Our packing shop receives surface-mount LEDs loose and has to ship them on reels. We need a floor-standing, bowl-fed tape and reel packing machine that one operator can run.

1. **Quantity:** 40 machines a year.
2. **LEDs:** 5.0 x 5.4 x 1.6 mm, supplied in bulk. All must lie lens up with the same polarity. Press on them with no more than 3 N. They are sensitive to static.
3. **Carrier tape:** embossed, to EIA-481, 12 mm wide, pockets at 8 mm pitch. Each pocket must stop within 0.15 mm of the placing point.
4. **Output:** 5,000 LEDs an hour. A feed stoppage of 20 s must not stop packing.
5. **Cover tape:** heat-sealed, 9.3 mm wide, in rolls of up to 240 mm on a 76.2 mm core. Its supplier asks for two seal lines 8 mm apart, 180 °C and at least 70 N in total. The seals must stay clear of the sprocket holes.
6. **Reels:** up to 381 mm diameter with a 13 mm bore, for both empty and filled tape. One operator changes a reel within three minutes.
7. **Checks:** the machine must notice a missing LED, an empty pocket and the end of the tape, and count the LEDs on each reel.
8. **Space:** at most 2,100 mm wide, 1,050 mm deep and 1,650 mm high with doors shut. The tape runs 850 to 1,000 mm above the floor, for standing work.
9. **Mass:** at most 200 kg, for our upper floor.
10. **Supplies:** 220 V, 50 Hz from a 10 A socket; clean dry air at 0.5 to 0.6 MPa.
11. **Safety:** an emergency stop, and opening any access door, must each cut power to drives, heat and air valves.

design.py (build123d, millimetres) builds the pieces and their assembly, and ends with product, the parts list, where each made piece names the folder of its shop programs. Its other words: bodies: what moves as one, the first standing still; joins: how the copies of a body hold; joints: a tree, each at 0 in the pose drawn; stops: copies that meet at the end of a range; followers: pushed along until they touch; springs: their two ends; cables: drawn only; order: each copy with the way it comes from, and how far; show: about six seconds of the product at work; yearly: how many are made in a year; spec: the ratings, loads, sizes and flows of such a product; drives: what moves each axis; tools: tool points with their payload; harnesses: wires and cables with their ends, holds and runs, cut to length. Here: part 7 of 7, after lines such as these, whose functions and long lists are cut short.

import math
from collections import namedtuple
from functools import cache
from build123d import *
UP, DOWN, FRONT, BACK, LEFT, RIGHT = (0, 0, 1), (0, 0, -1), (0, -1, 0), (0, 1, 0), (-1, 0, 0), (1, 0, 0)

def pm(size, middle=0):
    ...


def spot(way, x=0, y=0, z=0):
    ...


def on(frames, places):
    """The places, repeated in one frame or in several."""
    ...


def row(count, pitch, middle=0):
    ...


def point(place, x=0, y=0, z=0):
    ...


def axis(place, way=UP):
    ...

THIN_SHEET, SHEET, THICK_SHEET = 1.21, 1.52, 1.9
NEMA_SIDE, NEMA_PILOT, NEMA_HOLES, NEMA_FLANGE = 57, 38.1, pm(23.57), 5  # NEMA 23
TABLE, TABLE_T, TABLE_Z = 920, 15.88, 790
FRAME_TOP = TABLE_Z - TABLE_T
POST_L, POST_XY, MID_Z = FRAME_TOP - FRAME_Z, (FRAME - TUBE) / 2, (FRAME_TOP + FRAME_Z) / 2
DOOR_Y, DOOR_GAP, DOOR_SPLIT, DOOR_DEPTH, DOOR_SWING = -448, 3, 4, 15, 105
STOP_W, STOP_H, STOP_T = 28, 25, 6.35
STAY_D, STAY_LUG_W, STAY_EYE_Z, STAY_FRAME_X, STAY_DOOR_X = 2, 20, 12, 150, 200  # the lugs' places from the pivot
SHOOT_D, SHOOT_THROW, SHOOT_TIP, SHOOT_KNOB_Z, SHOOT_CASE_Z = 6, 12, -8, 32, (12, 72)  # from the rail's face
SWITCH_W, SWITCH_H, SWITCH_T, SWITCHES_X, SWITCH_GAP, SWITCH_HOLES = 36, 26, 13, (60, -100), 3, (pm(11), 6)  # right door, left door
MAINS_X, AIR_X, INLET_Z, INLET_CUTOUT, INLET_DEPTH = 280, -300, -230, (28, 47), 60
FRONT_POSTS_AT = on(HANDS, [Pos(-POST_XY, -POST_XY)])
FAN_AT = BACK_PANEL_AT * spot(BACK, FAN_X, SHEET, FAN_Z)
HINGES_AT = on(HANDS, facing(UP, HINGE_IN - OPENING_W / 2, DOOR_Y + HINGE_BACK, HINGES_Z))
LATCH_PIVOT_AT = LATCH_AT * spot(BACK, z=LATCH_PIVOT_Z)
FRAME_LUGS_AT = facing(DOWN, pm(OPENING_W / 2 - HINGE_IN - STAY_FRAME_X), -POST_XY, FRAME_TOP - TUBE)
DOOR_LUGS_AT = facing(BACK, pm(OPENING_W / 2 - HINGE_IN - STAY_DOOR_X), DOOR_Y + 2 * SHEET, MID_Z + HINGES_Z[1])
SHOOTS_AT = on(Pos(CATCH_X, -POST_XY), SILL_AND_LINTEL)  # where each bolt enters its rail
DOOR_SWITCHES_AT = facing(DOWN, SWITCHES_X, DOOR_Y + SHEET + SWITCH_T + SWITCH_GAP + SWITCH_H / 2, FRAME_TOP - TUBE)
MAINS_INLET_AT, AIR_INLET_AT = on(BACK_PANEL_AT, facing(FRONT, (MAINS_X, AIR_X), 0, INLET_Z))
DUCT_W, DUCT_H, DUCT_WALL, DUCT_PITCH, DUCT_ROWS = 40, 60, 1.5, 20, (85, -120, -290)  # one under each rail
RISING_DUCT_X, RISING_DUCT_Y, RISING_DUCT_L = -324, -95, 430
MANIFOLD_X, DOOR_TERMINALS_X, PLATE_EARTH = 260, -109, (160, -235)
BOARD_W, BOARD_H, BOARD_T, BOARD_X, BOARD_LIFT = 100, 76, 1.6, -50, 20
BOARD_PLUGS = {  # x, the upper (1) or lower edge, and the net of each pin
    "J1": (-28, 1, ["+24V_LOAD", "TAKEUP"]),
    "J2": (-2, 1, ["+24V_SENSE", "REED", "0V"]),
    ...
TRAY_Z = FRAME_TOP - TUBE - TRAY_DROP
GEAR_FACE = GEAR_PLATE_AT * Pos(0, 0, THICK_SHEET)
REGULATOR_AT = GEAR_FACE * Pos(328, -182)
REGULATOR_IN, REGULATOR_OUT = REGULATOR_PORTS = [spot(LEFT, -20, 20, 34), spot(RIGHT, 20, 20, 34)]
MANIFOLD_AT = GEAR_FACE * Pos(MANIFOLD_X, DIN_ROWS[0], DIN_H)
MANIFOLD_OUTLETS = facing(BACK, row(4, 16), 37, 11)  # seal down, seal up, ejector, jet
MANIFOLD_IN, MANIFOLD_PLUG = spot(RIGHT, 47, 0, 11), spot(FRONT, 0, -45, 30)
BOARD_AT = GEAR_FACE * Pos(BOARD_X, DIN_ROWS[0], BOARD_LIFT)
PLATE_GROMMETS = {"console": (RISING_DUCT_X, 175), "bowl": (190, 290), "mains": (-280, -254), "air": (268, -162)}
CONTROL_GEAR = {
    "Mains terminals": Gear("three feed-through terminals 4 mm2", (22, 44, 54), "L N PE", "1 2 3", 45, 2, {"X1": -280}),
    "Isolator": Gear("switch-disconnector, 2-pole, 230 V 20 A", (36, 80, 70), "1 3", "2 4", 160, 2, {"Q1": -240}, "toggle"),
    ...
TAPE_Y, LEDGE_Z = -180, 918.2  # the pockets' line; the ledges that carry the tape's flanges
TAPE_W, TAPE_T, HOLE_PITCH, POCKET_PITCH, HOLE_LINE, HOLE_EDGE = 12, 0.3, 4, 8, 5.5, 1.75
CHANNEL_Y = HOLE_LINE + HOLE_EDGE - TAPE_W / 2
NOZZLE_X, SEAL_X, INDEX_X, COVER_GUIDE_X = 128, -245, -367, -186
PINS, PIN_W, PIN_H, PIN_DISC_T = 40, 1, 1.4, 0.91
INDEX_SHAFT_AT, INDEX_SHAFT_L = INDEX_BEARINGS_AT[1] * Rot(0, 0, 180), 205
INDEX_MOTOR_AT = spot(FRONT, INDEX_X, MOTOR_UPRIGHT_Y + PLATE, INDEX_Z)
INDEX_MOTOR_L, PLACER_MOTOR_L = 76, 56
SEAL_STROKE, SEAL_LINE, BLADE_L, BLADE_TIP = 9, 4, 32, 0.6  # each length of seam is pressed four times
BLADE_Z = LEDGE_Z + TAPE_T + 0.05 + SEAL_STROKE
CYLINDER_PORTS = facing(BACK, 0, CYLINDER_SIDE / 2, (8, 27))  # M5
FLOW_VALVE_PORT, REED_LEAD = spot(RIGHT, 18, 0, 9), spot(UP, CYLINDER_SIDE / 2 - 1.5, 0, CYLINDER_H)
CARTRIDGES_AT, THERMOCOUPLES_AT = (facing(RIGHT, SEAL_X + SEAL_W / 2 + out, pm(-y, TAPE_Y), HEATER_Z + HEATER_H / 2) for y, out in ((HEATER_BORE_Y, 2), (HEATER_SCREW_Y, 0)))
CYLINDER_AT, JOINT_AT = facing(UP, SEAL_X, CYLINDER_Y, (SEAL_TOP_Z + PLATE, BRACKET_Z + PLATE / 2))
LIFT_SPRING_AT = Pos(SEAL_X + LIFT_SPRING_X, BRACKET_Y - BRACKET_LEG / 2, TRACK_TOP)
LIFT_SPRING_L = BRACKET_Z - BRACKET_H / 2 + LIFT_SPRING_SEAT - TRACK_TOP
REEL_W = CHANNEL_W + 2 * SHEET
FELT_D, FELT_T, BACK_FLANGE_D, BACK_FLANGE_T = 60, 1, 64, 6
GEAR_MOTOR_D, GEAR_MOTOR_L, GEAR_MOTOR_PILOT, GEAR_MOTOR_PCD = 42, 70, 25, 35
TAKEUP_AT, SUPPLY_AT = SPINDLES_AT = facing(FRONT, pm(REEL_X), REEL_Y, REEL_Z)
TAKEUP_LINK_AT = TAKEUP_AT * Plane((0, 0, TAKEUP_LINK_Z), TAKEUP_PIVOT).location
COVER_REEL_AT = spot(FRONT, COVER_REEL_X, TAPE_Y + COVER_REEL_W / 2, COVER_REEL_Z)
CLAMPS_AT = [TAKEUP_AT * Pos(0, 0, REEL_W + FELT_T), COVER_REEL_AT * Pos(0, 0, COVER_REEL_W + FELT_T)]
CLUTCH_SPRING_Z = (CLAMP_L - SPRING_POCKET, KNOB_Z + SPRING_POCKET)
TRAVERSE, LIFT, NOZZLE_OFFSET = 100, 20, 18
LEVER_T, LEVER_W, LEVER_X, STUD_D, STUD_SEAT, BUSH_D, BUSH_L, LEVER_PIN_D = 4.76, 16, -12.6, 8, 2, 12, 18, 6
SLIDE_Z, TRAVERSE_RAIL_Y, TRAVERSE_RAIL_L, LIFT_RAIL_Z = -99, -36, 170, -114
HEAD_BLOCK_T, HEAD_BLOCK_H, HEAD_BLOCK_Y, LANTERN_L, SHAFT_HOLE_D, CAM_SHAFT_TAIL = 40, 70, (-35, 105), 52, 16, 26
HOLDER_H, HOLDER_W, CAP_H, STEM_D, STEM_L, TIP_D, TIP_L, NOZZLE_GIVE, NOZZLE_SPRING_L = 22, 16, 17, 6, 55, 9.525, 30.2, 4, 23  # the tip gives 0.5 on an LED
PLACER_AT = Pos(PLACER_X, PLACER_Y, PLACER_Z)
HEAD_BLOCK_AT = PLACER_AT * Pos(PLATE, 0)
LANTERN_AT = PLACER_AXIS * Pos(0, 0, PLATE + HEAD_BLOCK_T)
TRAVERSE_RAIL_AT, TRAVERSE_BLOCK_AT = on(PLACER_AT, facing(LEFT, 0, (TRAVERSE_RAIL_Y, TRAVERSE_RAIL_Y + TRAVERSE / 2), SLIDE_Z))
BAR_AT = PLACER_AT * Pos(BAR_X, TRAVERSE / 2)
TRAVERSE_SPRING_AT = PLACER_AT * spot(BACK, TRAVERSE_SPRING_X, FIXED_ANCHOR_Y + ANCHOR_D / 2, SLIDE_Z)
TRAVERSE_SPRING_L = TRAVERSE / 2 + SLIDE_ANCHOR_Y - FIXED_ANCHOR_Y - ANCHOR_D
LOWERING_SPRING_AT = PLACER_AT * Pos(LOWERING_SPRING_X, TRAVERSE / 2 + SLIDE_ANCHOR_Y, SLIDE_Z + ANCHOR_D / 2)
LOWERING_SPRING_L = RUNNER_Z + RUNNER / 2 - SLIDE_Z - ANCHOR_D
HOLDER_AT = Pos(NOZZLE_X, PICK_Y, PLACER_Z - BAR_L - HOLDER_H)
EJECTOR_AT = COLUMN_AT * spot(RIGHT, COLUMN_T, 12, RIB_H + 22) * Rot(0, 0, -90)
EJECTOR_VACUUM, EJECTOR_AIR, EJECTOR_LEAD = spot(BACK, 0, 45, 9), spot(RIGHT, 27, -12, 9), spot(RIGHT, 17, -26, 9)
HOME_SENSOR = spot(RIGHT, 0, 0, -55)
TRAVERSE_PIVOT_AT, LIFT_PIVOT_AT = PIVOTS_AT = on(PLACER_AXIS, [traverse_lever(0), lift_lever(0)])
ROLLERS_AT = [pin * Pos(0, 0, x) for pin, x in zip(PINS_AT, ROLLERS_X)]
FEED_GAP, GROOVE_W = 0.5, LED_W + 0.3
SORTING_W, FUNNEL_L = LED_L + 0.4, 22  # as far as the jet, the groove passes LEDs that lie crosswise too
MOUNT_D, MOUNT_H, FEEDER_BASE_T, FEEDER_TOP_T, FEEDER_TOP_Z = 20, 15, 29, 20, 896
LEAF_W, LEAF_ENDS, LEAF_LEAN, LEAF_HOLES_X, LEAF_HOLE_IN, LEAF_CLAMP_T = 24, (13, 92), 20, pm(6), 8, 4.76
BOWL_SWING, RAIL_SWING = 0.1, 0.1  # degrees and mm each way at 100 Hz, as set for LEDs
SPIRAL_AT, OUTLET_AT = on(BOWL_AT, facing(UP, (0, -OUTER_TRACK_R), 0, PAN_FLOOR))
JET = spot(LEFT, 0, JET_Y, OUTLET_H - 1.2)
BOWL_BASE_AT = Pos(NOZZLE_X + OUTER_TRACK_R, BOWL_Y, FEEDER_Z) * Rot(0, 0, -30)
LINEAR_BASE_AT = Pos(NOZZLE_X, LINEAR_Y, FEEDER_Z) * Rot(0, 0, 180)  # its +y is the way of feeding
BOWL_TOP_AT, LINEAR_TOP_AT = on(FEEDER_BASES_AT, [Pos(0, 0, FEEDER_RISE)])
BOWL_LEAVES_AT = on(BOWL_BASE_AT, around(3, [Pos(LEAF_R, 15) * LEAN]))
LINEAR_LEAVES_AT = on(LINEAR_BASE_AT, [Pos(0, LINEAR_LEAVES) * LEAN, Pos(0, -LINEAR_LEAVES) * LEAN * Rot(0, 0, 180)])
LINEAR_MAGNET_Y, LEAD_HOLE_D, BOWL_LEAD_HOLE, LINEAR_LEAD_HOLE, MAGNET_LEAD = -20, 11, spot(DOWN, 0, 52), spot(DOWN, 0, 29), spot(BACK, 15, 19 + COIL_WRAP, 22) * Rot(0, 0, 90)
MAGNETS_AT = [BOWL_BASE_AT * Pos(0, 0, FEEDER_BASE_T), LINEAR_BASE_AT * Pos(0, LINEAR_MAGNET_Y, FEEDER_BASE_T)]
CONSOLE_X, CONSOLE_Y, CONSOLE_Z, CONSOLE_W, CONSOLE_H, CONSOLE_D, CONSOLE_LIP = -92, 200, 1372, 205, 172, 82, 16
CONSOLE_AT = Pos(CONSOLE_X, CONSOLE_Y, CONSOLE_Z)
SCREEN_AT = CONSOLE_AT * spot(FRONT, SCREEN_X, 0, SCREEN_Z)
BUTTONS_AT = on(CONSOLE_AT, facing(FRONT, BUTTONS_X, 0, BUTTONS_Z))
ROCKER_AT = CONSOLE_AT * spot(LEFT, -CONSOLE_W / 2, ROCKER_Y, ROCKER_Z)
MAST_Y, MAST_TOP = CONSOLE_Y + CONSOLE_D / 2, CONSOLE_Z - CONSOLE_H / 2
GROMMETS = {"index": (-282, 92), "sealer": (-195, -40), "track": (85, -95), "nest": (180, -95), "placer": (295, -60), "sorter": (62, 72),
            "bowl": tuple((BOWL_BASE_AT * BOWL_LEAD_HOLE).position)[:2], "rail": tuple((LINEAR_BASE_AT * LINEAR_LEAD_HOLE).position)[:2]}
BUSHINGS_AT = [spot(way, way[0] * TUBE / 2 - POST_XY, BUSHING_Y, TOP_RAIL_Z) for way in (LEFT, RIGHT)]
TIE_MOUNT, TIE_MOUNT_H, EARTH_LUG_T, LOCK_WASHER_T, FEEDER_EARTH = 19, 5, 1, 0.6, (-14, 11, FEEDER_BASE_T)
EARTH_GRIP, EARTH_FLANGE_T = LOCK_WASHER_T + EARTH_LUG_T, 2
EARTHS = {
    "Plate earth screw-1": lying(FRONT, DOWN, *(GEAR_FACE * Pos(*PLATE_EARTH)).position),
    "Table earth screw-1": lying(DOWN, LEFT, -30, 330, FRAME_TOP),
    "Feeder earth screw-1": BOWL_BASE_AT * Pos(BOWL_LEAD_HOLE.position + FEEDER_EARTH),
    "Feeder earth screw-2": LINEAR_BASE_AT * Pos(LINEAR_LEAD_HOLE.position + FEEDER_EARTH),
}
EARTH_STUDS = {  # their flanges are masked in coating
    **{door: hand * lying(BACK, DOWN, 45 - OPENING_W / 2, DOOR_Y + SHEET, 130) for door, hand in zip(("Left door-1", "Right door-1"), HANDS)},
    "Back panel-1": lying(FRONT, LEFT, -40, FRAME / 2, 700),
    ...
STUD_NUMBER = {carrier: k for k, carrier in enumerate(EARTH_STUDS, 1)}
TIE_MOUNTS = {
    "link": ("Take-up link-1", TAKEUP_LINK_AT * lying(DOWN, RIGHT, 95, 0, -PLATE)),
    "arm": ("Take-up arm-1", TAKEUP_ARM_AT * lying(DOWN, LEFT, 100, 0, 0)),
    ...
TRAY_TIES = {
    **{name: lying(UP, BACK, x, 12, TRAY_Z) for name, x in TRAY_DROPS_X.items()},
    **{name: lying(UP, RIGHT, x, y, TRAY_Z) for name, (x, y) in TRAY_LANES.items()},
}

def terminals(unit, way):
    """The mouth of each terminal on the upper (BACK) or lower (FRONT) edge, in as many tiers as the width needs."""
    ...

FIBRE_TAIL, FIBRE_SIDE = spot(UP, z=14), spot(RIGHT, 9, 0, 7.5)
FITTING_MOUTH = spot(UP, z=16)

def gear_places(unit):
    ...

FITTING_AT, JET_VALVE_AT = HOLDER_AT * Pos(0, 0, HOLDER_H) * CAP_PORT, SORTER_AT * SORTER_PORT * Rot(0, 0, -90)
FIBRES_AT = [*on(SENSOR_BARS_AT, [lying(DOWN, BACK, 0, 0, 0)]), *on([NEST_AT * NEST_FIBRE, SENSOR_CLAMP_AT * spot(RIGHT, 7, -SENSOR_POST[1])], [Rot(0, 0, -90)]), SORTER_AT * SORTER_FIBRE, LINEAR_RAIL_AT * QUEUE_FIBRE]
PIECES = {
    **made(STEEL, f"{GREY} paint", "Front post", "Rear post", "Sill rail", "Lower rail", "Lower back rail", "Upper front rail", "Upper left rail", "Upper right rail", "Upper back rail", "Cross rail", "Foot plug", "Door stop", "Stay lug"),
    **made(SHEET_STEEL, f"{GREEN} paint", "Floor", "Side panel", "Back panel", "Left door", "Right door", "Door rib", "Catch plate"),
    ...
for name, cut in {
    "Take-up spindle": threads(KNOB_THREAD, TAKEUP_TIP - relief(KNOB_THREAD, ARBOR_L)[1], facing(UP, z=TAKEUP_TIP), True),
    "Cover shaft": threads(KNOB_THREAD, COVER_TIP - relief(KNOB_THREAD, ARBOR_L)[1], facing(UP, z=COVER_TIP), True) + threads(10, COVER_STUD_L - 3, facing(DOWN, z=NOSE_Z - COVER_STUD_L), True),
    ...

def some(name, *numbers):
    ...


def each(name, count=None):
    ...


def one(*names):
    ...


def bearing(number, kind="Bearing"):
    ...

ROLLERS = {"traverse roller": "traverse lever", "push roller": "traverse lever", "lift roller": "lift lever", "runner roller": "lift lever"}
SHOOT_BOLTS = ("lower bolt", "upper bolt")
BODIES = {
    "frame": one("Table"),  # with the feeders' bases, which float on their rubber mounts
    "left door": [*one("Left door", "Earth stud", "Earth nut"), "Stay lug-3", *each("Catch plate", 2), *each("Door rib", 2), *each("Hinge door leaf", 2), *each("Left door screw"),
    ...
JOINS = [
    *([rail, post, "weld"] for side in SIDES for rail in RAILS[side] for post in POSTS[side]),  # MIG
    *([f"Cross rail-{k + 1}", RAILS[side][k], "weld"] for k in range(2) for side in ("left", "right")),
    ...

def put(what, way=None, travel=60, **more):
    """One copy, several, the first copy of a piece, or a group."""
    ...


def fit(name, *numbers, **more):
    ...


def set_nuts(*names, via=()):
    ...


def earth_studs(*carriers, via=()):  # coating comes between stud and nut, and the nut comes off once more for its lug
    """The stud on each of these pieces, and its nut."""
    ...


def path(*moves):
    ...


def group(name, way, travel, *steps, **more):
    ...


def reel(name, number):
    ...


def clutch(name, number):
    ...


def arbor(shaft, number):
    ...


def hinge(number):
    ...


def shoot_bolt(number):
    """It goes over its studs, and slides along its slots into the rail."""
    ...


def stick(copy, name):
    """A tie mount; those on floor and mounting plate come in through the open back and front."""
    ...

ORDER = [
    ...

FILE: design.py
    *group("placer", UP, 350,
           put("Head block"), put("Circlip-3", LEFT, 30), put("Circlip-4", RIGHT, 30), put(bearing(7), LEFT, 30), put(bearing(8), RIGHT, 30),
           put("Cam shaft", LEFT, 90), put("Shaft collar-5", RIGHT), *fit("Placer collar screw"),
           put("Small coupling-2", RIGHT), put("Lantern", RIGHT), put(one("Placer motor case", "Placer motor shaft"), RIGHT), *fit("Placer motor screw"),
           put("Back plate", LEFT), *fit("Back plate screw"), put(each("Stop pin", 2), LEFT), put("Cam key", UP, 10), put("Traverse cam", LEFT), put("Cam spacer", LEFT),
           *group("traverse lever", LEFT, 60, put("Traverse lever"), put(one("Lever bush", "Follower pin", "Push pin"), LEFT), put(bearing(1, "Roller"), RIGHT, 20), put(bearing(2, "Roller"), LEFT, 20),
                  put("Roller clip-1", axis(ROLLERS_AT[1], LEFT), 12)),
           *group("lift lever", LEFT, 60, put("Lift lever"), put(["Lever bush-2", "Lift pin-1"], LEFT), put(bearing(3, "Roller"), LEFT, 20), put(bearing(4, "Roller"), LEFT, 20),
                  put("Roller clip-2", axis(ROLLERS_AT[3], LEFT), 12)),
           put(each("Pivot stud", 2), LEFT), *fit("Pivot stud screw"), put("Lift cam", LEFT), put("Cam washer", LEFT), *fit("Cam screw"),
           put(one("Traverse rail", "Traverse carriage"), LEFT), *fit("Traverse rail screw", 1, 2, 3, 4), *fit("Traverse rail screw", 5, 6, 7, aside={"Traverse carriage-1": [0, -60, 0]}),
           put("Home sensor", RIGHT), put("Sensor nut", RIGHT), put("Fixed anchor", LEFT),
           *group("cross slide", LEFT, 60,
                  put("Lift bar"), put("Stop pin-3", RIGHT), put(one("Lift rail", "Lift carriage"), RIGHT), *fit("Lift rail screw", 1, 2), *fit("Lift rail screw", 3, 4, aside={"Lift carriage-1": [0, 0, -40]}),
                  put("Cross plate", RIGHT), *fit("Lift block screw"), put("Push pad", LEFT), *fit("Push pad screw"), put("Lift runner", RIGHT), *fit("Runner screw"),
                  put(one("Slide anchor", "Runner anchor"), LEFT), put("Lowering spring", LEFT), put("Nozzle holder", DOWN), *fit("Holder screw"), put("Nozzle cap", BACK),
                  *group("nozzle", DOWN, 60, put("Nozzle body"), put("Nozzle stem", UP, 20), put("Nozzle spring", UP), put("Nozzle tip", DOWN, 20)), put("Hose fitting", BACK, 10)),
           *fit("Traverse block screw"), put("Traverse spring", LEFT)),
    *fit("Head block screw"),
    *group("hood", LEFT, 70, put("Placer hood"), put(one("Hood corner", "Hood rear wall"), RIGHT), put("Hood floor", RIGHT), put(each("Hood lug", 4), RIGHT, 20)),
    *fit("Hood screw"),
    # reels
    *group("take-up arm", LEFT, 60, put("End plate-1"), put("Take-up arm", LEFT), *fit("Arm screw", 1, 2)),
    *group("supply arm", RIGHT, 60, put("End plate-2"), put("Supply arm", RIGHT), *fit("Arm screw", 3, 4)),
    *fit("End plate screw"),
    *group("take-up drive", LEFT, 80,
           put("Take-up link"), put(one("Take-up motor case", "Take-up motor shaft"), BACK), *fit("Gear motor screw"),
           *group("take-up spindle", FRONT, 40,
                  put("Spindle housing"), put(bearing(3), FRONT, 30), put(bearing(4), BACK, 70), *arbor("Take-up spindle", 1),
                  put("Shaft collar-3", BACK), *fit("Spindle collar screw", 1), put("Small coupling-1", BACK)),
           *fit("Housing screw")),
    *group("supply spindle", RIGHT, 80,
           put("Supply link"), put("Circlip-1", FRONT, 30), put("Circlip-2", BACK, 30), put(bearing(5), FRONT, 30), put(bearing(6), BACK, 30), *arbor("Supply spindle", 2),
           put("Shaft collar-4", BACK), *fit("Spindle collar screw", 2), put("Drag plunger", BACK)),
    *fit("Pivot screw"),
    put(some("Felt washer", 1, 2), FRONT, 260), *reel("Take-up", 1), *clutch("Take-up", 1), *reel("Supply", 2), put("Supply clamp", FRONT, 260), *fit("Supply clamp screw"),
    # console
    *group("mast", UP, 60, put("Mast"), put("Mast flange-1", DOWN), put("Mast flange-2", UP)), *fit("Mast screw", via=[(DOWN, 80), (BACK, 260)]),
    put("Console box", UP), *set_nuts("Console rivet nut"), *fit("Console screw", via=[(UP, 30), (BACK, 100)]),
    put(one("Touch screen", "Emergency stop button") + each("Push button", 3), FRONT), *fit("Screen screw"), put("Power switch", LEFT),
    put("Button nut-1", path=path((BACK, 40), (DOWN, 20), (BACK, 60))), put(some("Button nut", 2, 3, 4), BACK, 100),
    # wiring
    put("Rail grommet-1", LEFT, 20), put("Rail grommet-2", path=path((RIGHT, 20), (DOWN, 60), (FRONT, 420))),
    put("Earth lock washer-2", path=path((DOWN, 60), (BACK, 150))), *fit("Table earth screw", via=[(DOWN, 60), (BACK, 150)]),
    put(each("Door switch", 2), FRONT), *fit("Door switch screw", via=[(FRONT, 80)]),
    *map(stick, each("Tie mount", len(TIE_MOUNTS)), TIE_MOUNTS),
    put(each("Duct lid", 3) + one("Rising duct lid"), path=path((FRONT, 100), (UP, 80), (FRONT, 440))), put("Console back", BACK), *fit("Console back screw"),
    # back panel and doors
    *group("back panel", BACK, 80,
           put("Back panel"), *earth_studs("Back panel-1"), put("Fan", FRONT), *fit("Fan screw"), put(one("Mains inlet", "Air inlet"), BACK, 80), *fit("Inlet screw"), put(one("Inlet nut") + each("Mains inlet nut", 2), FRONT)),
    *fit("Back panel screw"),
    *(put(hinge(k), FRONT) for k in range(1, 5)),
    *fit("Hinge post screw", 1, 2, 3, 4, via=[(RIGHT, 40), (FRONT, 80)]), *fit("Hinge post screw", 5, 6, 7, 8, via=[(LEFT, 40), (FRONT, 80)]),
    *group("left door", FRONT, 60,
           put("Left door"), put(each("Catch plate", 2), FRONT, 20), put(each("Door rib", 2) + some("Door stud", 1, 2, 3, 4, 7, 8), BACK), put("Stay lug-3", BACK), *earth_studs("Left door-1"),
           put("Door magnet-2", BACK), put(some("Door stud nut", 7, 8), BACK)),
    *fit("Left door screw"), *shoot_bolt(1), *shoot_bolt(2),
    *group("right door", None, 0,
           put("Right door"), put(some("Door rib", 3, 4) + some("Door stud", 5, 6), BACK), put("Stay lug-4", BACK), *earth_studs("Right door-1"), put(one("Latch case", "Latch handle"), FRONT),
           put(one("Latch clamp", "Latch tongue", "Door magnet"), BACK), *fit("Latch clamp screw"), *fit("Tongue screw"), put(some("Door stud nut", 5, 6), BACK),
           turn={"at": [0, DOOR_Y + DOOR_DEPTH, MID_Z], "axis": list(DOWN), "angle": 6}, path=path((RIGHT, 25), (FRONT, 60))),
    *fit("Right door screw"),
]


# ---------------------------------------------------------------- wiring and air
def end(copy, place, by="lead", **more):
    return {"on": copy, "by": by, "at": point(place), "out": axis(place), "row": axis(place, RIGHT), **more}


def lug(name):
    """On the lock washer of this earth screw, or on the flange of this piece's earth stud."""
    copy, place, lift = (name, EARTHS[name], LOCK_WASHER_T) if name in EARTHS else (f"Earth stud-{STUD_NUMBER[name]}", EARTH_STUDS[name], EARTH_FLANGE_T)
    return {"on": copy, "by": "ring M5", "at": point(place, z=lift), "out": axis(place, RIGHT), "row": axis(place)}


def pinned(copy, at, mouths, by="ferrule"):
    """An end with named terminals."""
    places = on(at, list(mouths.values()))
    middle = sum((place.position for place in places), Vector()) / len(places)
    return {**end(copy, places[0], by), "at": point(Pos(middle)), "pins": {pin: point(place) for pin, place in zip(mouths, places)}}


def tabs(names, pitch, z):
    return {name: spot(DOWN, x, 0, z) for name, x in zip(names.split(), row(len(names.split()), pitch))}


ENDS = {
    **{f"{tag} {edge}": pinned(copy, at, terminals(unit, way))
       for name, unit in CONTROL_GEAR.items() for copy, tag, at in zip(each(name, len(unit.xs)), unit.xs, gear_places(unit)) for edge, way in (("top", BACK), ("bottom", FRONT))},
    **{ref: {"board": "Interface board-1", "ref": ref, "fitted_in_place": True} for ref in BOARD_PLUGS},
    **{tag: pinned(copy, at, tabs("1 2", 6, -32), "spade 2.8") for tag, copy, at in zip(("S1", "S2", "S3"), each("Push button", 3), (*BUTTONS_AT[:2], BUTTONS_AT[3]))},
    "S0": pinned("Emergency stop button-1", BUTTONS_AT[2], tabs("11 12 21 22", 3.2, -32), "solder"),
    "S4": pinned("Power switch-1", ROCKER_AT, tabs("1 2", 10, -20), "spade 4.8"),
    "P1": pinned("Touch screen-1", SCREEN_AT, tabs("P M A B", 5, -32)),
    "Y1": pinned("Valve manifold-1", MANIFOLD_AT * MANIFOLD_PLUG * spot(DOWN), tabs("C 1 2 3", 5, 0)),
    "M4": pinned("Fan-1", FAN_AT * spot(FRONT, 0, 60, 20), tabs("P M", 2, 0), "lead"),
    "E1": lug("Plate earth screw-1"), "E2": lug("Table earth screw-1"), "E3": lug("Upper back rail-1"), "E4": lug("Back panel-1"),
}


def tie(name, d):
    """A cable tie round a bundle of this diameter."""
    if name in TRAY_TIES:
        return {"tie": "Cable tray-1", "at": point(TRAY_TIES[name], z=d / 2), "along": axis(TRAY_TIES[name], RIGHT)}
    place = TIE_MOUNTS[name][1]
    return {"tie": f"Tie mount-{list(TIE_MOUNTS).index(name) + 1}", "at": point(place, z=TIE_MOUNT_H + d / 2), "along": axis(place, RIGHT)}


def through(name):
    return [*GROMMETS[name], TABLE_Z + 5], [*GROMMETS[name], FRAME_TOP - 3]


def through_plate(name):
    return [point(GEAR_FACE, *PLATE_GROMMETS[name], z) for z in (-12, 6)]


def cable(kind, d, first, second, *cores):
    return {"kind": kind, "d": d, "from": first, "to": second, **({"cores": [list(core) for core in cores]} if cores else {})}


def harness(name, own_ends, ties, runs, cables=(), wires=(), holds=None, after=f"Tie mount-{len(TIE_MOUNTS)}"):
    stops = {stop for run in runs for stop in (run["via"] if isinstance(run, dict) else run) if isinstance(stop, str)}
    return {"name": name, "after": after, "ends": {**{tag: ENDS[tag] for tag in ENDS if tag in stops}, **own_ends},
            "holds": {**{tag: tie(tag, d) for tag, d in ties.items()}, **(holds or {})}, "runs": runs, "wires": list(wires), "cables": list(cables)}


# Wires that share a duct are all insulated for the mains (EN 60204-1, 13.1.3).
# Each net, its wire and amps, and the terminals that it joins in turn; a net that has a distribution block is wired from there to each.
MAINS, LINE, NEUTRAL, EARTH = "1.5 mm2 brown", "0.75 mm2 black", "0.75 mm2 blue", "1.5 mm2 green-yellow"
PLUS, MINUS, CONTROL, SIGNAL = "1 mm2 red", "1 mm2 white", "0.5 mm2 red", "0.25 mm2 violet"
NETS = [
    # 220 V: isolator Q1, main breaker F1; F2 feeds the power supply, F3 the heaters and F4 the feeders, both through the contactor K1
    ("L_IN", MAINS, 3, "X1.L Q1.1"), ("L_Q1", MAINS, 3, "Q1.2 F1.1"), ("L", MAINS, 3, "F1.2 F2.1 F3.1 F4.1"),
    ("N_IN", "1.5 mm2 blue", 3, "X1.N Q1.3"), ("N_Q1", "1.5 mm2 blue", 3, "Q1.4 F1.3"), ("N", "1.5 mm2 blue", 3, "F1.4"), ("N", NEUTRAL, 1.3, "G1.N X2.N1 X2.N2 A4.N A5.N"),
    ("PE", EARTH, 0, "X1.PE G1.PE X2.PE1 X2.PE2 A4.PE A5.PE E1.1 E2.1 E3.1 E4.1"),
    ("L_F2", LINE, 1.3, "F2.2 G1.L"), ("L_F3", LINE, 0.9, "F3.2 K1.1"), ("L_F4", LINE, 0.4, "F4.2 K1.3"),
    ("L_HEAT", LINE, 0.9, "K1.2 V1.1 V2.1"), ("L_FEED", LINE, 0.4, "K1.4 A4.L A5.L"), ("HEATER1", LINE, 0.45, "V1.2 X2.L1"), ("HEATER2", LINE, 0.45, "V2.2 X2.L2"),
    # 24 V: controls through F5 and the console's switch S4; drives and valves through the contactor
    ("+24V_G1", PLUS, 5, "G1.P1 K1.5"), ("+24V_G1", PLUS, 1.5, "G1.P2 F5.1"), ("+24V_F5", CONTROL, 1.5, "F5.2 S4.1"),
    ("+24V_SAFE", PLUS, 5, "K1.6"), ("+24V_SAFE", PLUS, 2.2, "A2.P A3.P J5.1"), ("0V", MINUS, 3.3, "G1.M1 G1.M2 A2.M A3.M J5.2"),
    ("+24V", CONTROL, 1.5, "S4.2"), ("+24V", CONTROL, 0.3, "A1.P K2.A1 K2.13 A6.P A7.P B1.P B2.P B3.P B4.P B5.P B6.P J5.3 P1.P M4.P"),
    ("0V", "0.5 mm2 white", 0.3, "A1.M K2.A2 K1.A2 A6.M A7.M B1.M B2.M B3.M B4.M B5.M B6.M P1.M M4.M A2.COM A3.COM A4.COM A5.COM"),
    # door switches S5 and S6 and emergency stop S0 in series, in two channels; reset S3 through the contactor's mirror contact; either cut-out drops the contactor
    *((net, SIGNAL, 0.05, terminal) for net, terminal in {
        "DOOR11": "K2.S11 X3.7", "STOP11": "X3.9 S0.11", "STOP12": "K2.S12 S0.12", "DOOR21": "K2.S21 X3.10", "STOP21": "X3.12 S0.21", "STOP22": "K2.S22 S0.22",
        "RESET1": "K2.S33 S3.1", "RESET2": "S3.2 K1.21", "RESET3": "K1.22 K2.S34"}.items()),
    ("ENABLE1", CONTROL, 0.2, "K2.14 A6.C"), ("ENABLE2", CONTROL, 0.2, "A6.NC A7.C"), ("ENABLE3", CONTROL, 0.2, "A7.NC K1.A1 A1.X10"),
    # start S1, halt S2, sensors, outputs and the relay signals of both heaters
    ("+24V_KEYS", SIGNAL, 0.02, "A1.S S1.1 S2.1"),
    *((net, SIGNAL, 0.01, terminal) for net, terminal in {
        "START": "S1.2 A1.X0", "HALT": "S2.2 A1.X1", "X_VACUUM": "J6.5 A1.X2", "X_HOME": "J6.6 A1.X3", "X_REED": "J6.7 A1.X4",
        "POCKET": "B1.Q A1.X5", "NEST": "B2.Q A1.X6", "PICKED": "B3.Q A1.X7", "TAPE_END": "B4.Q A1.X8", "LENS_UP": "B5.Q A1.X9", "RAIL_FULL": "B6.Q A1.X11",
        "INDEX_PULSE": "A1.Y0 A2.PUL", "CAM_PULSE": "A1.Y1 A3.PUL", "INDEX_WAY": "A1.Y2 A2.DIR", "CAM_WAY": "A1.Y3 A3.DIR",
        "Y_JET": "A1.Y4 J6.1", "Y_EJECTOR": "A1.Y5 J6.2", "Y_SEAL": "A1.Y6 J6.3", "Y_TAKEUP": "A1.Y7 J6.4", "RAIL_RUN": "A1.Y8 A4.RUN", "BOWL_RUN": "A1.Y9 A5.RUN",
        "SSR1+": "A6.O+ V1.A1", "SSR1-": "A6.O- V1.A2", "SSR2+": "A7.O+ V2.A1", "SSR2-": "A7.O- V2.A2"}.items()),
    *((net, "0.25 mm2 orange", 0.15, f"J4.{k} Y1.{pin}") for k, (net, pin) in enumerate(zip(BOARD_PLUGS["J4"][2], "C123"), 1)),
]
PINS_OF = {f"{tag.split()[0]}.{pin}": f"{tag}.{pin}" for tag, terminal in ENDS.items() for pin in terminal.get("pins", ())}


def panel_wires():
    taken = {}
    for net, wire, amps, listed in NETS:
        pins = [PINS_OF.get(pin, pin) for pin in listed.split()]
        if f"{net}.1" in PINS_OF:
            for pin in pins:
                taken[net] = taken.get(net, 0) + 1
                yield [net, PINS_OF[f"{net}.{taken[net]}"], pin, wire, amps]
        else:
            yield from ([net, first, second, wire, amps] for first, second in zip(pins, pins[1:]))


def panel_harness():
    """Each row of terminals is wired into the nearest slot of its duct; the rising duct joins the ducts and leads on to the console."""
    ducts = {f"{tag} {edge}": unit.rail - (edge == "top") for unit in CONTROL_GEAR.values() for tag in unit.xs for edge in ("top", "bottom")} | {"X1 bottom": -1, "Y1": 0}
    drops = {tag: (duct, Vector(ENDS[tag]["at"])) for tag, duct in ducts.items()} | {"E1": (2, Vector(point(EARTHS["Plate earth screw-1"], 12)))}
    drops |= {ref: (0, Vector(point(BOARD_AT, x, -BOARD_H / 2 - 5, 5))) for ref, (x, edge, _) in BOARD_PLUGS.items() if edge < 0}
    holds, runs, above = {}, [], None

    def lay(first, stops, last, **more):
        """From a breakout along these points."""
        way = [holds[first]["at"], *stops]
        runs.append({"via": [first, math.ceil(sum(map(math.dist, way, way[1:]))) - 3 * (last in drops), *stops[:-1], last], **more})

    for duct, y in enumerate(DUCT_ROWS):
        slots = {}
        for tag, (own, terminal) in drops.items():
            if own == duct:
                slots.setdefault(DUCT_PITCH * round(terminal.X / DUCT_PITCH), []).append(tag)
        corner = point(GEAR_FACE, RISING_DUCT_X, y, DUCT_H / 2)
        if y == DUCT_ROWS[-1]:
            before, passed = above, [corner]
        else:
            before, passed = f"corner {duct + 1}", []
            holds[before] = {"at": corner, "along": list(UP)}
            if above:
                lay(above, [corner], before, **{"in": "Rising duct-1"})
            above = before
        for x, tags in sorted(slots.items()):
            passed.append(point(GEAR_FACE, x, y, DUCT_H / 2))
            if x < max(slots) or len(tags) > 1:
                holds[slot := f"slot {duct + 1} {x}"] = {"at": passed[-1], "along": list(RIGHT)}
                lay(before, passed, slot, **({"dressed": True} if x == min(slots) else {"in": f"Duct-{duct + 1}"}))
                before, passed = slot, []
            for tag in tags:
                lay(before, [*passed, list(drops[tag][1])], tag, dressed=True)
    holds |= {"keys": {"at": point(CONSOLE_AT, 36, 50, 10), "along": list(BACK)}, "rear": {"at": [-130, 330, FRAME_TOP - 20], "along": list(LEFT)}}
    runs += [
        {"via": ["mast", 365, *through_plate("console"), "corner 1"], "cover": "braid"},
        {"via": ["console", 730, *([CONSOLE_X, MAST_Y, z] for z in (MAST_TOP + 12, FRAME_TOP - 15)), "mast"], "cover": "braid", "dressed": True},
        ["console", 65, "keys"], *(["keys", length, tag] for tag, length in {"S0": 55, "S1": 80, "S2": 45, "S3": 90, "S4": 145, "P1": 75}.items()),
        ["mast", 140, "rear"], ["rear", 95, "E2"], ["rear", 105, "E3"], ["rear", 165, "E4"], ["rear", 265, "fan", 340, "M4"],
    ]
    links = [cable("2x0.14 twisted pair", 3, first, second, (f"{net}_A", a, "A", "green", 0.05), (f"{net}_B", b, "B", "yellow", 0.05))
             for net, first, a, b, second in (("SCREEN", "A1 bottom", "A1", "B1", "P1"), ("BUS", "A1 bottom", "A2", "B2", "A6 bottom"), ("BUS", "A6 bottom", "A", "B", "A7 bottom"))]
    return harness("Panel", {}, {"console": 9, "mast": 11, "fan": 3}, runs, links, panel_wires(), holds)


def stepper_cables(motor, driver, encoder=False):
    phases = [(f"{motor}_{pin}", str(k), pin, colour, 2) for k, (pin, colour) in enumerate(zip("A+ A- B+ B-".split(), ("black", "green", "red", "blue")), 1)]
    counts = [(f"{motor}_{pin}", str(k), pin, colour, 0.05) for k, (pin, colour) in enumerate(zip("EA+ EA- EB+ EB- 5V EG".split(), ("brown", "blue", "yellow", "green", "red", "white")), 5)]
    return [cable("4x0.5 screened cable", 6, motor, driver, *phases), *[cable("6x0.14 screened cable", 4.8, motor, driver, *counts)] * encoder]


def sensor_cable(net, sensor, plug, first):
    return cable("3x0.14 cable", 3, sensor, plug, *((own, str(k + 1), str(first + k), colour, 0.02) for k, (own, colour) in enumerate((("+24V_SENSE", "brown"), (net, "black"), ("0V", "blue")))))


def mains_cable(size, d, first, second, nets, pins, amps):
    return cable(f"3x{size} cable", d, first, second, *zip(nets, "123", pins, ("brown", "blue", "green-yellow"), (amps, amps, 0)))


def hose(first, second, d=4):
    return cable(f"PU hose {d}x{0.625 * d:g}", d, first, second)


def valve(outlet):
    return end("Valve manifold-1", MANIFOLD_AT * MANIFOLD_OUTLETS[outlet], "fitting")


def fibre_ends(head, amplifier):
    copy = (*each("Track fibre sensor", 2), *each("Nest fibre sensor", 2), *one("Sorter fibre sensor", "Queue fibre sensor"))[head]
    socket = ENDS[f"{amplifier} top"]
    return {f"head {amplifier}": end(copy, FIBRES_AT[head] * (FIBRE_TAIL if head == 4 else FIBRE_SIDE)), amplifier: {"on": socket["on"], "by": "fitting", "at": socket["at"], "out": socket["out"]}}


def fibre(amplifier):
    return cable("fibre", 2.2, f"head {amplifier}", amplifier)


def fork(grommet, under=True):
    """Where a bundle parts, under the table or on it."""
    return {"fork": {"at": through(grommet)[under], "along": list(DOWN)}}


def fibre_harness(grommet, heads, ties, breakout, *runs):
    """heads: the head that each amplifier reads; the runs lead from the heads to the tie above the amplifiers."""
    held, own = f"{grommet} fibres", {tag: terminal for amplifier, head in heads.items() for tag, terminal in fibre_ends(head, amplifier).items()}
    return harness(held.capitalize(), own, dict.fromkeys((*ties, held), 4), [*runs, *([held, 108, tag] for tag in heads)], map(fibre, heads), holds=breakout)


def magnet_harness(name, number, controller, lead_hole, run, *ties):
    """The jacket ends above the feeder's base, which stands on rubber and so has an earth point of its own."""
    own = {"magnet": end(f"Magnet coil-{number}", MAGNETS_AT[number - 1] * MAGNET_LEAD), "earth": lug(f"Feeder earth screw-{number}"),
           "jacket": {"by": "strip", "at": point(lead_hole, z=-FEEDER_BASE_T), "along": list(UP)}}
    nets = (f"{name.upper()}_U", f"{name.upper()}_V", "PE")
    cores = [[net, f"jacket.{k}", pin, f"0.5 mm2 {colour}", amps]
             for k, (net, pin, colour, amps) in enumerate(zip(nets, ("magnet.1", "magnet.2", "earth.1"), ("brown", "blue", "green-yellow"), (0.1, 0.1, 0)), 1)]
    runs = [["jacket", *run, controller], ["jacket", 50, "magnet"], ["jacket", 45, "earth"]]
    return harness(f"{name} magnet", own, dict.fromkeys(ties, 5), runs, [mains_cable(0.5, 5, "jacket", controller, nets, "UVE", 0.1)], cores, after=f"Feeder earth screw-{number}")


def sealer_harness():
    """Heater and thermocouple leads hang in a loop that follows the head's stroke."""
    loop = [-178, -140, 985], [-205, -88, 940]
    own = {
        **{f"R{k}": end(f"Cartridge heater-{k}", place, pitch=1.6) for k, place in enumerate(CARTRIDGES_AT, 1)},
        **{f"T{k}": end(f"Thermocouple-{k}", place * Pos(0, 0, 10), pitch=1) for k, place in enumerate(THERMOCOUPLES_AT, 1)},
        **{f"port {k}": end(f"Flow valve-{k}", CYLINDER_AT * place * FLOW_VALVE_PORT, "fitting") for k, place in enumerate(CYLINDER_PORTS, 1)},
        "reed": end("Cylinder case-1", CYLINDER_AT * REED_LEAD, pitch=1), "down": valve(0), "up": valve(1),
    }
    runs = [
        *({"via": [tag, length, *loop, "sealer"], "cover": "white sleeve"} for tag, length in (("R1", 195), ("R2", 205))), ["T1", 180, *loop, "sealer"], ["T2", 220, *loop, "sealer"],
        *([tag, length, [-210, -110, 1080], "sealer head"] for tag, length in (("port 1", 120), ("port 2", 110), ("reed", 144))),
        ["sealer head", 139, "sealer"], {"via": ["sealer", 150, through("sealer")[0], "fork"], "cover": "sleeve"},
        ["fork", 85, "heaters", 125, "X2 top"], ["heaters", 85, "A6 top"], ["heaters", 110, "A7 top"],
        ["fork", 95, "sealer hoses", 118, "board", 100, "J2"], ["sealer hoses", 340, "hose lane", 90, "hoses", 115, "down"], ["hoses", 110, "up"],
    ]
    couples = [cable("2x0.14 PTFE flex thermocouple cable", 2.2, f"T{k}", tag, (f"K{k}+", "1", "K+", "green", 0), (f"K{k}-", "2", "K-", "white", 0)) for k, tag in enumerate(("A6 top", "A7 top"), 1)]
    leads = [[net, f"R{k}.{pin}", f"X2 top.{3 * k - 3 + pin}", f"0.5 mm2 PTFE {colour}", amps]
             for k in (1, 2) for pin, (net, colour, amps) in enumerate(((f"HEATER{k}", "brown", 0.45), ("N", "blue", 0.45), ("PE", "green-yellow", 0)), 1)]
    ties = {"sealer head": 8, "sealer": 11, "heaters": 6, "sealer hoses": 8, "board": 3, "hose lane": 7, "hoses": 7}
    return harness("Sealer", own, ties, runs, [*couples, sensor_cable("REED", "reed", "J2", 1), hose("port 2", "down"), hose("port 1", "up")], leads, fork("sealer"))


def placer_harness():
    own = {
        "M2": end("Placer motor case-1", LANTERN_AT * spot(RIGHT, NEMA_SIDE / 2, 0, LANTERN_L + PLACER_MOTOR_L - 10), pitch=1.5), "home": end("Home sensor-1", PLACER_AT * HOME_SENSOR * Pos(0, 0, 36), pitch=1),
        "switch": end("Vacuum ejector-1", EJECTOR_AT * EJECTOR_LEAD, pitch=1), "ejector": end("Vacuum ejector-1", EJECTOR_AT * EJECTOR_AIR, "fitting"), "valve": valve(2),
    }
    runs = [
        ["M2", 140, "column head", 136, "column middle", 118, "column foot", 120, through("placer")[0], "fork"], ["home", 95, "column head"], ["switch", 85, "column middle"], ["ejector", 80, "column middle"],
        ["fork", 100, "placer", 140, "A3 top"], ["placer", 115, "valve"], ["fork", 120, "sensors", 146, "sensor end", 125, "sensor drop", 100, "J3"],
    ]
    cables = [*stepper_cables("M2", "A3 top"), sensor_cable("HOME", "home", "J3", 1), sensor_cable("VACUUM", "switch", "J3", 4), hose("ejector", "valve")]
    ties = {"column head": 8, "column middle": 10, "column foot": 10, "placer": 8, "sensors": 5, "sensor end": 5, "sensor drop": 5}
    return harness("Placer", own, ties, runs, cables, holds=fork("placer"))


def earth_strap(name, tube, sheet, *run):
    """From the welded frame to a door or panel."""
    return harness(f"{name} earth", {"frame": lug(tube), "sheet": lug(sheet)}, {}, [["frame", *run, "sheet"]], wires=[["PE", "frame.1", "sheet.1", "2.5 mm2 flex green-yellow", 0]])


# Supplies: 220 V 50 Hz 10 A through the rear inlet X0, isolator Q1 and main breaker F1; 24 V 10 A from the power supply G1; air at 0.5 MPa through the rear union.
#   load or sensor                               drive or input                                      harness
#   index motor M1, 24 V 2.8 A, with encoder     driver A2, from PLC Y0 and Y2                       Index
#   placer motor M2, 24 V 2.8 A                  driver A3, from Y1 and Y3                           Placer
#   take-up motor M3, 24 V 0.2 A                 board J1, from Y7                                   Take-up
#   fan M4, screen P1                            24 V through F5 and the console's switch S4         Panel
#   heaters R1 and R2, 220 V 0.45 A each         relays V1 and V2, from controllers A6 and A7        Sealer
#   thermocouples T1 and T2; reed switch         A6 and A7; board J2 to X4                           Sealer
#   rail and bowl magnets, 220 V 0.1 A each      feeder controllers A4 and A5, from Y8 and Y9        Rail magnet, Bowl magnet
#   jet, ejector and seal valves, 24 V 1 W       board J4, from Y4 to Y6                             Panel
#   vacuum switch, home sensor                   board J3 to X2 and X3                               Placer
#   pocket and nest fibres                       amplifiers B1 and B2 to X5 and X6                   Track fibres
#   pick and tape-end fibres                     amplifiers B3 and B4 to X7 and X8                   Nest fibres
#   sorter and queue fibres                      amplifiers B5 and B6 to X9 and X11                  Sorter
#   start S1, halt S2                            X0 and X1                                           Panel
#   emergency stop S0, reset S3; doors S5, S6    safety relay K2, which drops the contactor K1       Panel; Door switch
HARNESSES = [
    panel_harness(),
    sealer_harness(),
    placer_harness(),
    harness("Index", {"M1": end("Index motor case-1", INDEX_MOTOR_AT * spot(RIGHT, NEMA_SIDE / 2, 0, 10 - INDEX_MOTOR_L), pitch=1.2)}, {"index": 11},
            [["M1", 235, *through("index"), "index", 81, "A2 top"]], stepper_cables("M1", "A2 top", encoder=True)),
    harness("Take-up", {"M3": end("Take-up motor case-1", TAKEUP_LINK_AT * spot(RIGHT, GEAR_MOTOR_D / 2 - 2, 0, -GEAR_MOTOR_L))}, dict.fromkeys(("link", "arm", "take-up", "take-up end", "take-up drop"), 4.2),
            [["M3", 100, "link", 130, "arm", 285, *map(point, BUSHINGS_AT), "take-up", 141, "take-up end", 130, [-105, -40, TRAY_Z + 18], "take-up drop", 100, "J1"]],
            [cable("2x0.25 cable", 4.2, "M3", "J1", ("+24V_LOAD", "1", "1", "red", 0.2), ("TAKEUP", "2", "2", "black", 0.2))]),
    harness("Vacuum", {"nozzle": end("Hose fitting-1", FITTING_AT * FITTING_MOUTH, "fitting"), "ejector": end("Vacuum ejector-1", EJECTOR_AT * EJECTOR_VACUUM, "fitting")}, {},
            [["nozzle", 330, [180, 100, 1050], "ejector"]], [hose("nozzle", "ejector")]),
    fibre_harness("track", {"B1": 0, "B2": 2}, [], fork("track"), ["head B1", 130, through("track")[0], "fork", 150, "track fibres"], ["head B2", 149, through("track")[0], "fork"]),
    fibre_harness("nest", {"B3": 3, "B4": 1}, ["fibre lane"], fork("nest", False), ["head B3", 135, "fork", 145, through("nest")[1], "fibre lane", 88, [68, -22, TRAY_Z + 8], "nest fibres"], ["head B4", 105, "fork"]),
    harness("Sorter", fibre_ends(4, "B5") | fibre_ends(5, "B6") | {"jet": end("Jet valve-1", JET_VALVE_AT * FLOW_VALVE_PORT, "fitting"), "valve": valve(3)}, {"sorter": 6},
            [["head B5", 265, "sorter", 120, through("sorter")[0], "fork", 125, "B5"], ["jet", 185, "sorter"], ["fork", 280, "valve"],
             ["head B6", 165, [80, 110, 940], "sorter"], ["fork", 125, "B6"]], [fibre("B5"), fibre("B6"), hose("jet", "valve")], holds=fork("sorter")),
    magnet_harness("Bowl", 1, "A5 top", BOWL_BASE_AT * BOWL_LEAD_HOLE, [410, *through("bowl"), *through_plate("bowl")]),
    magnet_harness("Rail", 2, "A4 top", LINEAR_BASE_AT * LINEAR_LEAD_HOLE, [140, *through("rail"), "rail", 103], "rail"),
    harness("Manifold air", {"regulator": end("Filter regulator-1", REGULATOR_AT * REGULATOR_OUT, "fitting"), "manifold": end("Valve manifold-1", MANIFOLD_AT * MANIFOLD_IN, "fitting")}, {},
            [["regulator", 435, point(GEAR_FACE, 400, 0, 40), "manifold"]], [hose("regulator", "manifold", 8)]),
    harness("Air supply", {"inlet": end("Air inlet-1", AIR_INLET_AT * spot(DOWN, z=-24), "fitting"), "regulator": end("Filter regulator-1", REGULATOR_AT * REGULATOR_IN, "fitting")}, {},
            [["inlet", 460, *through_plate("air"), "regulator"]], [hose("inlet", "regulator", 8)]),
    harness("Mains", {"X0": pinned("Mains inlet-1", MAINS_INLET_AT, tabs("1 2 3", 9, -INLET_DEPTH), "spade 6.3")}, {"mains": 7.5},
            [["X0", 210, "mains", 235, *through_plate("mains"), "X1 bottom"]], [mains_cable(1.5, 7.5, "X0", "X1 bottom", ("L_IN", "N_IN", "PE"), "123", 3)]),  # fully insulated push-on sleeves cover the inlet's tabs
    harness("Door switch", {f"S{k + 4}": end(f"Door switch-{k}", place * spot(FRONT, 0, -SWITCH_H / 2, SWITCH_T / 2), pitch=1) for k, place in enumerate(DOOR_SWITCHES_AT, 1)},
            {"door rail": 4.5, **dict.fromkeys(("door lane 1", "door lane 2", "door"), 8)},
            [["S5", 140, "door rail", 140, "door lane 1", 146, "door lane 2", 140, [DOOR_TERMINALS_X, -40, TRAY_Z + 27], "door", 105, "X3 top"], ["S6", 160, "door lane 1"]],
            [cable("4x0.25 cable", 4.5, switch, "X3 top", *zip(nets, "1234", pins, ("black", "blue", "white", "brown"), 4 * [0.05]))
             for switch, nets, pins in (("S5", ("DOOR11", "LEFT11", "DOOR21", "LEFT21"), "1245"), ("S6", ("LEFT11", "STOP11", "LEFT21", "STOP21"), "2356"))]),
    *(strap for k, hand in enumerate(("Left", "Right"), 1) for strap in (
        earth_strap(f"{hand} door", f"Front post-{k}", f"{hand} door-1", 140, point(FRONT_POSTS_AT[k - 1], 50, 14, 65)),  # crosses the hinge along its axis
        earth_strap(f"{hand} panel", f"Lower rail-{k}", f"Side panel-{k}", 130))),
    earth_strap("Floor", "Lower back rail-1", "Floor-1", 110),
]


# ---------------------------------------------------------------- motion
def joint(name, kind, on_body, moves, place, way=UP, **more):
    return {"name": name, "type": kind, "on": on_body, "moves": moves, "at": point(place), "axis": axis(place, way), **more}


INDEX_STEP = 360 * POCKET_PITCH / (PINS * HOLE_PITCH)
JOINTS = [
    joint("index", "hinge", "frame", "pin wheel", INDEX_SHAFT_AT),
    joint("cam", "hinge", "frame", "cam shaft", HEAD_BLOCK_AT, RIGHT),
    joint("traverse lever", "hinge", "frame", "traverse lever", TRAVERSE_PIVOT_AT * Pos(0, 0, LEVER_X), DOWN, range=[-1, 46]),
    joint("lift lever", "hinge", "frame", "lift lever", LIFT_PIVOT_AT * Pos(0, 0, LEVER_X), range=[-1, 12]),
    *(joint(name, "hinge", lever, name, place) for (name, lever), place in zip(ROLLERS.items(), ROLLERS_AT)),
    joint("traverse", "slide", "frame", "cross slide", TRAVERSE_BLOCK_AT, LEFT, range=[-0.5, TRAVERSE + 0.5]),
    joint("lift", "slide", "cross slide", "lift bar", BAR_AT * Pos(0, 0, SLIDE_Z), range=[-0.5, LIFT + 0.5]),
    joint("nozzle give", "slide", "lift bar", "nozzle", HOLDER_AT, range=[0, NOZZLE_GIVE]),
    joint("seal", "slide", "frame", "seal head", CYLINDER_AT, DOWN, range=[0, SEAL_STROKE]),
    joint("take-up", "hinge", "frame", "take-up reel", TAKEUP_AT),
    joint("supply", "hinge", "frame", "supply reel", SUPPLY_AT, holds_by=["Drag plunger-1", "Back flange-2"]),
    joint("cover reel", "hinge", "frame", "cover reel", COVER_REEL_AT, DOWN, holds_by=["Felt washer-5", "Cover disc-2"]),
    # Bowl and feed rail quiver on their leaf springs, within the gaps between outlet, rail and nest.
    joint("bowl", "hinge", "frame", "bowl", BOWL_TOP_AT, range=[-0.25, 0.25]),  # it has no pivot, and the leaves' lean lifts it 0.05 at each swing
    joint("feed rail", "slide", "frame", "feed rail", LINEAR_LEAVES_AT[0] * Pos(0, SHEET / 2, sum(LEAF_ENDS) / 2), BACK, range=[-FEED_GAP, FEED_GAP]),
    joint("latch", "hinge", "right door", "latch", LATCH_PIVOT_AT, DOWN, range=[0, 90], holds_by=one("Latch case", "Latch handle")),
    *(joint(name, "slide", "left door", name, place * Pos(0, 0, SHOOT_KNOB_Z), range=[0, SHOOT_THROW], holds_by=[f"Shoot bolt case-{k}", f"Shoot bolt-{k}"])
      for k, (name, place) in enumerate(zip(SHOOT_BOLTS, SHOOTS_AT), 1)),
    # The stays end each door's swing a degree before its hinges do
    joint("left door", "hinge", "frame", "left door", HINGES_AT[0], DOWN, range=[0, DOOR_SWING], after={"latch": 90, **dict.fromkeys(SHOOT_BOLTS, SHOOT_THROW)}),
    joint("right door", "hinge", "frame", "right door", HINGES_AT[2], DOWN, range=[0, DOOR_SWING], after={"latch": 90}),
]


def door_stay(door, fixed, swinging):
    """A wire rope, 300 from eye to eye, that takes a push on the open door off its hinges."""
    eyes = ("frame", fixed, -1), (door, swinging, 1)
    way = [[body, point(at, y=sign * y, z=STAY_EYE_Z), axis(at, (0, sign, 0))] for body, at, sign in eyes for y in pm(STOP_T)]
    return {"d": STAY_D, "finish": "stainless steel", "through": way}


def cycle(count):
    """Pick, place and seal; then return and index, at setting-up speed. The feeders run all the while."""
    start = 360 * (count - 1)
    pulled, thrown = ({"bowl": sign * BOWL_SWING, "feed rail": sign * RAIL_SWING} for sign in (-1, 1))
    return [
        {"move": {"cam": start + 60, "seal": SEAL_STROKE, **pulled}, "seconds": 0.35, "steady": True},
        {"move": {"cam": start + 180, **thrown}, "seconds": 0.7, "steady": True},
        {"move": {"cam": start + 240, "seal": 0, **pulled}, "seconds": 0.35, "steady": True},
        {"move": {"cam": start + 360, "index": count * INDEX_STEP, "take-up": count * 10, "supply": count * 4, "cover reel": count * 4, **thrown}, "seconds": 0.7, "steady": True},
    ]


product = {
    "name": "Bowl-fed tape and reel packing machine",
    "yearly": 40,
    "pieces": PIECES,

    "bodies": BODIES,
    "joins": JOINS,
    "joints": JOINTS,
    "followers": [
        {"joint": "traverse lever", "between": ["Roller outer ring-1", "Traverse cam-1"], "toward": 1},
        {"joint": "lift lever", "between": ["Roller outer ring-3", "Lift cam-1"], "toward": -1},
        {"joint": "traverse", "between": ["Push pad-1", "Roller outer ring-2"], "toward": 1},
        {"joint": "lift", "between": ["Lift runner-1", "Roller outer ring-4"], "toward": -1},
    ],
    "stops": [
        {"joint": "traverse", "at": -0.5, "between": ["Traverse carriage-1", "Stop pin-2"]},
        {"joint": "traverse", "at": TRAVERSE + 0.5, "between": ["Traverse carriage-1", "Stop pin-1"]},
        {"joint": "nozzle give", "at": 0, "between": one("Nozzle cap", "Nozzle holder")},
        {"joint": "nozzle give", "at": NOZZLE_GIVE, "between": one("Nozzle body", "Nozzle holder")},
    ],
    "springs": [
        {"copy": "Lifting spring-1", "from": ["frame", point(LIFT_SPRING_AT)], "to": ["seal head", point(LIFT_SPRING_AT, z=LIFT_SPRING_L)]},
        {"copy": "Traverse spring-1", "from": ["frame", point(TRAVERSE_SPRING_AT)], "to": ["cross slide", point(TRAVERSE_SPRING_AT, z=TRAVERSE_SPRING_L)]},
        {"copy": "Lowering spring-1", "from": ["cross slide", point(LOWERING_SPRING_AT)], "to": ["lift bar", point(LOWERING_SPRING_AT, z=LOWERING_SPRING_L)]},
        {"copy": "Nozzle spring-1", "from": ["nozzle", point(HOLDER_AT, z=-NOZZLE_SPRING_L)], "to": ["lift bar", point(HOLDER_AT)]},
        *({"copy": copy, "from": [body, point(at, z=CLUTCH_SPRING_Z[0])], "to": [body, point(at, z=CLUTCH_SPRING_Z[1])]} for copy, body, at in zip(each("Clutch spring", 2), ("take-up reel", "frame"), CLAMPS_AT)),
        # Each leaf is bolted fast at both ends, rests straight and works both ways
        *({"copy": f"{kind} leaf spring-{k}", "from": ["frame", point(leaf, z=LEAF_ENDS[0])], "to": [body, point(leaf, z=LEAF_ENDS[1])]}
          for kind, body, places in (("Bowl", "bowl", BOWL_LEAVES_AT), ("Linear", "feed rail", LINEAR_LEAVES_AT)) for k, leaf in enumerate(places, 1)),
    ],
    "drives": [
        {"joint": "index", "by": one("Index motor case", "Index motor shaft"), "rated": 0.9, "peak": 1.2, "speed": 360, "brake": False},
        {"joint": "cam", "by": one("Placer motor case", "Placer motor shaft"), "rated": 0.9, "peak": 1.2, "speed": 600, "brake": False},
        {"joint": "seal", "by": one("Cylinder case", "Cylinder rod"), "rated": 100, "peak": 120, "speed": 100, "brake": False},  # at 0.5 and 0.6 MPa
        {"joint": "take-up", "by": one("Take-up motor case", "Take-up motor shaft"), "rated": 1.5, "peak": 3, "speed": 60, "brake": False},  # at the spindle, before the felts
        {"joint": "bowl", "by": one("Magnet core", "Armature"), "rated": 1.6, "peak": 3.2, "speed": 60, "brake": False},  # mean and peak pull, through the leaves' lean
        {"joint": "feed rail", "by": ["Magnet core-2", "Armature-2"], "rated": 18, "peak": 37, "speed": 60, "brake": False},
    ],
    "tools": [
        {"on": "Nozzle tip-1", "at": point(HOLDER_AT, z=-STEM_L - TIP_L), "payload_kg": 0.002},
        {"on": "Sealing blade-1", "at": [SEAL_X, TAPE_Y + SEAL_LINE, BLADE_Z], "payload_kg": 0},
        {"on": "Reel hub-1", "at": point(TAKEUP_AT, z=REEL_W / 2), "payload_kg": 1.5},
    ],
    "cables": [*map(door_stay, ("left door", "right door"), FRAME_LUGS_AT, DOOR_LUGS_AT)],
    "harnesses": HARNESSES,
    "order": ORDER,
    "show": [step for count in (1, 2, 3) for step in cycle(count)],
    "spec": {
        "grams": 160000,
        "size": [1871, None, 1458],
        "volts": 220,
        "watts": 600,
        "bar": 6,
        "hot": {copy: 180 for copy in each("Cartridge heater", 2)},
        "work": [
            {"drive": "seal", "by": "fluid", "out": "seal", "travel": SEAL_STROKE, "newtons": 80, "rated": 100},
            {"drive": "cam", "by": "motor", "out": "traverse", "travel": TRAVERSE, "newtons": 2, "rated": 900},
            {"drive": "cam", "by": "motor", "out": "lift", "travel": LIFT, "newtons": 2, "rated": 900},
        ],
        "loads": [{"joint": "seal", "newtons": 120}, {"joint": "index", "newton_metres": 1.2}, {"on": "Supply spindle-1", "newtons": 50, "way": list(DOWN), "at": point(SUPPLY_AT, z=REEL_W / 2)}],
        "flows": [
            {"of": "air", "bar": 0.6, "in": point(HOLDER_AT, z=1 - STEM_L - TIP_L), "out": point(FITTING_AT * FITTING_MOUTH, z=-2), "bore": 1.5},  # a vacuum of so much
            {"of": "air", "bar": 5, "in": point(JET_VALVE_AT * FLOW_VALVE_PORT, z=-2), "out": point(OUTLET_AT * JET, z=GROOVE_W / 2 - SORTING_W - 0.5), "bore": 1},
        ],
        "mates": [
            ["Rear track rail-1", "tape track 12", [0, TAPE_Y + CHANNEL_Y, LEDGE_Z], list(UP)],
            ["Take-up spindle-1", "reel arbor", point(TAKEUP_AT, z=-FELT_T), list(FRONT)],
            ["Supply spindle-1", "reel arbor", point(SUPPLY_AT, z=-FELT_T), list(FRONT)],
        ],
    },
}
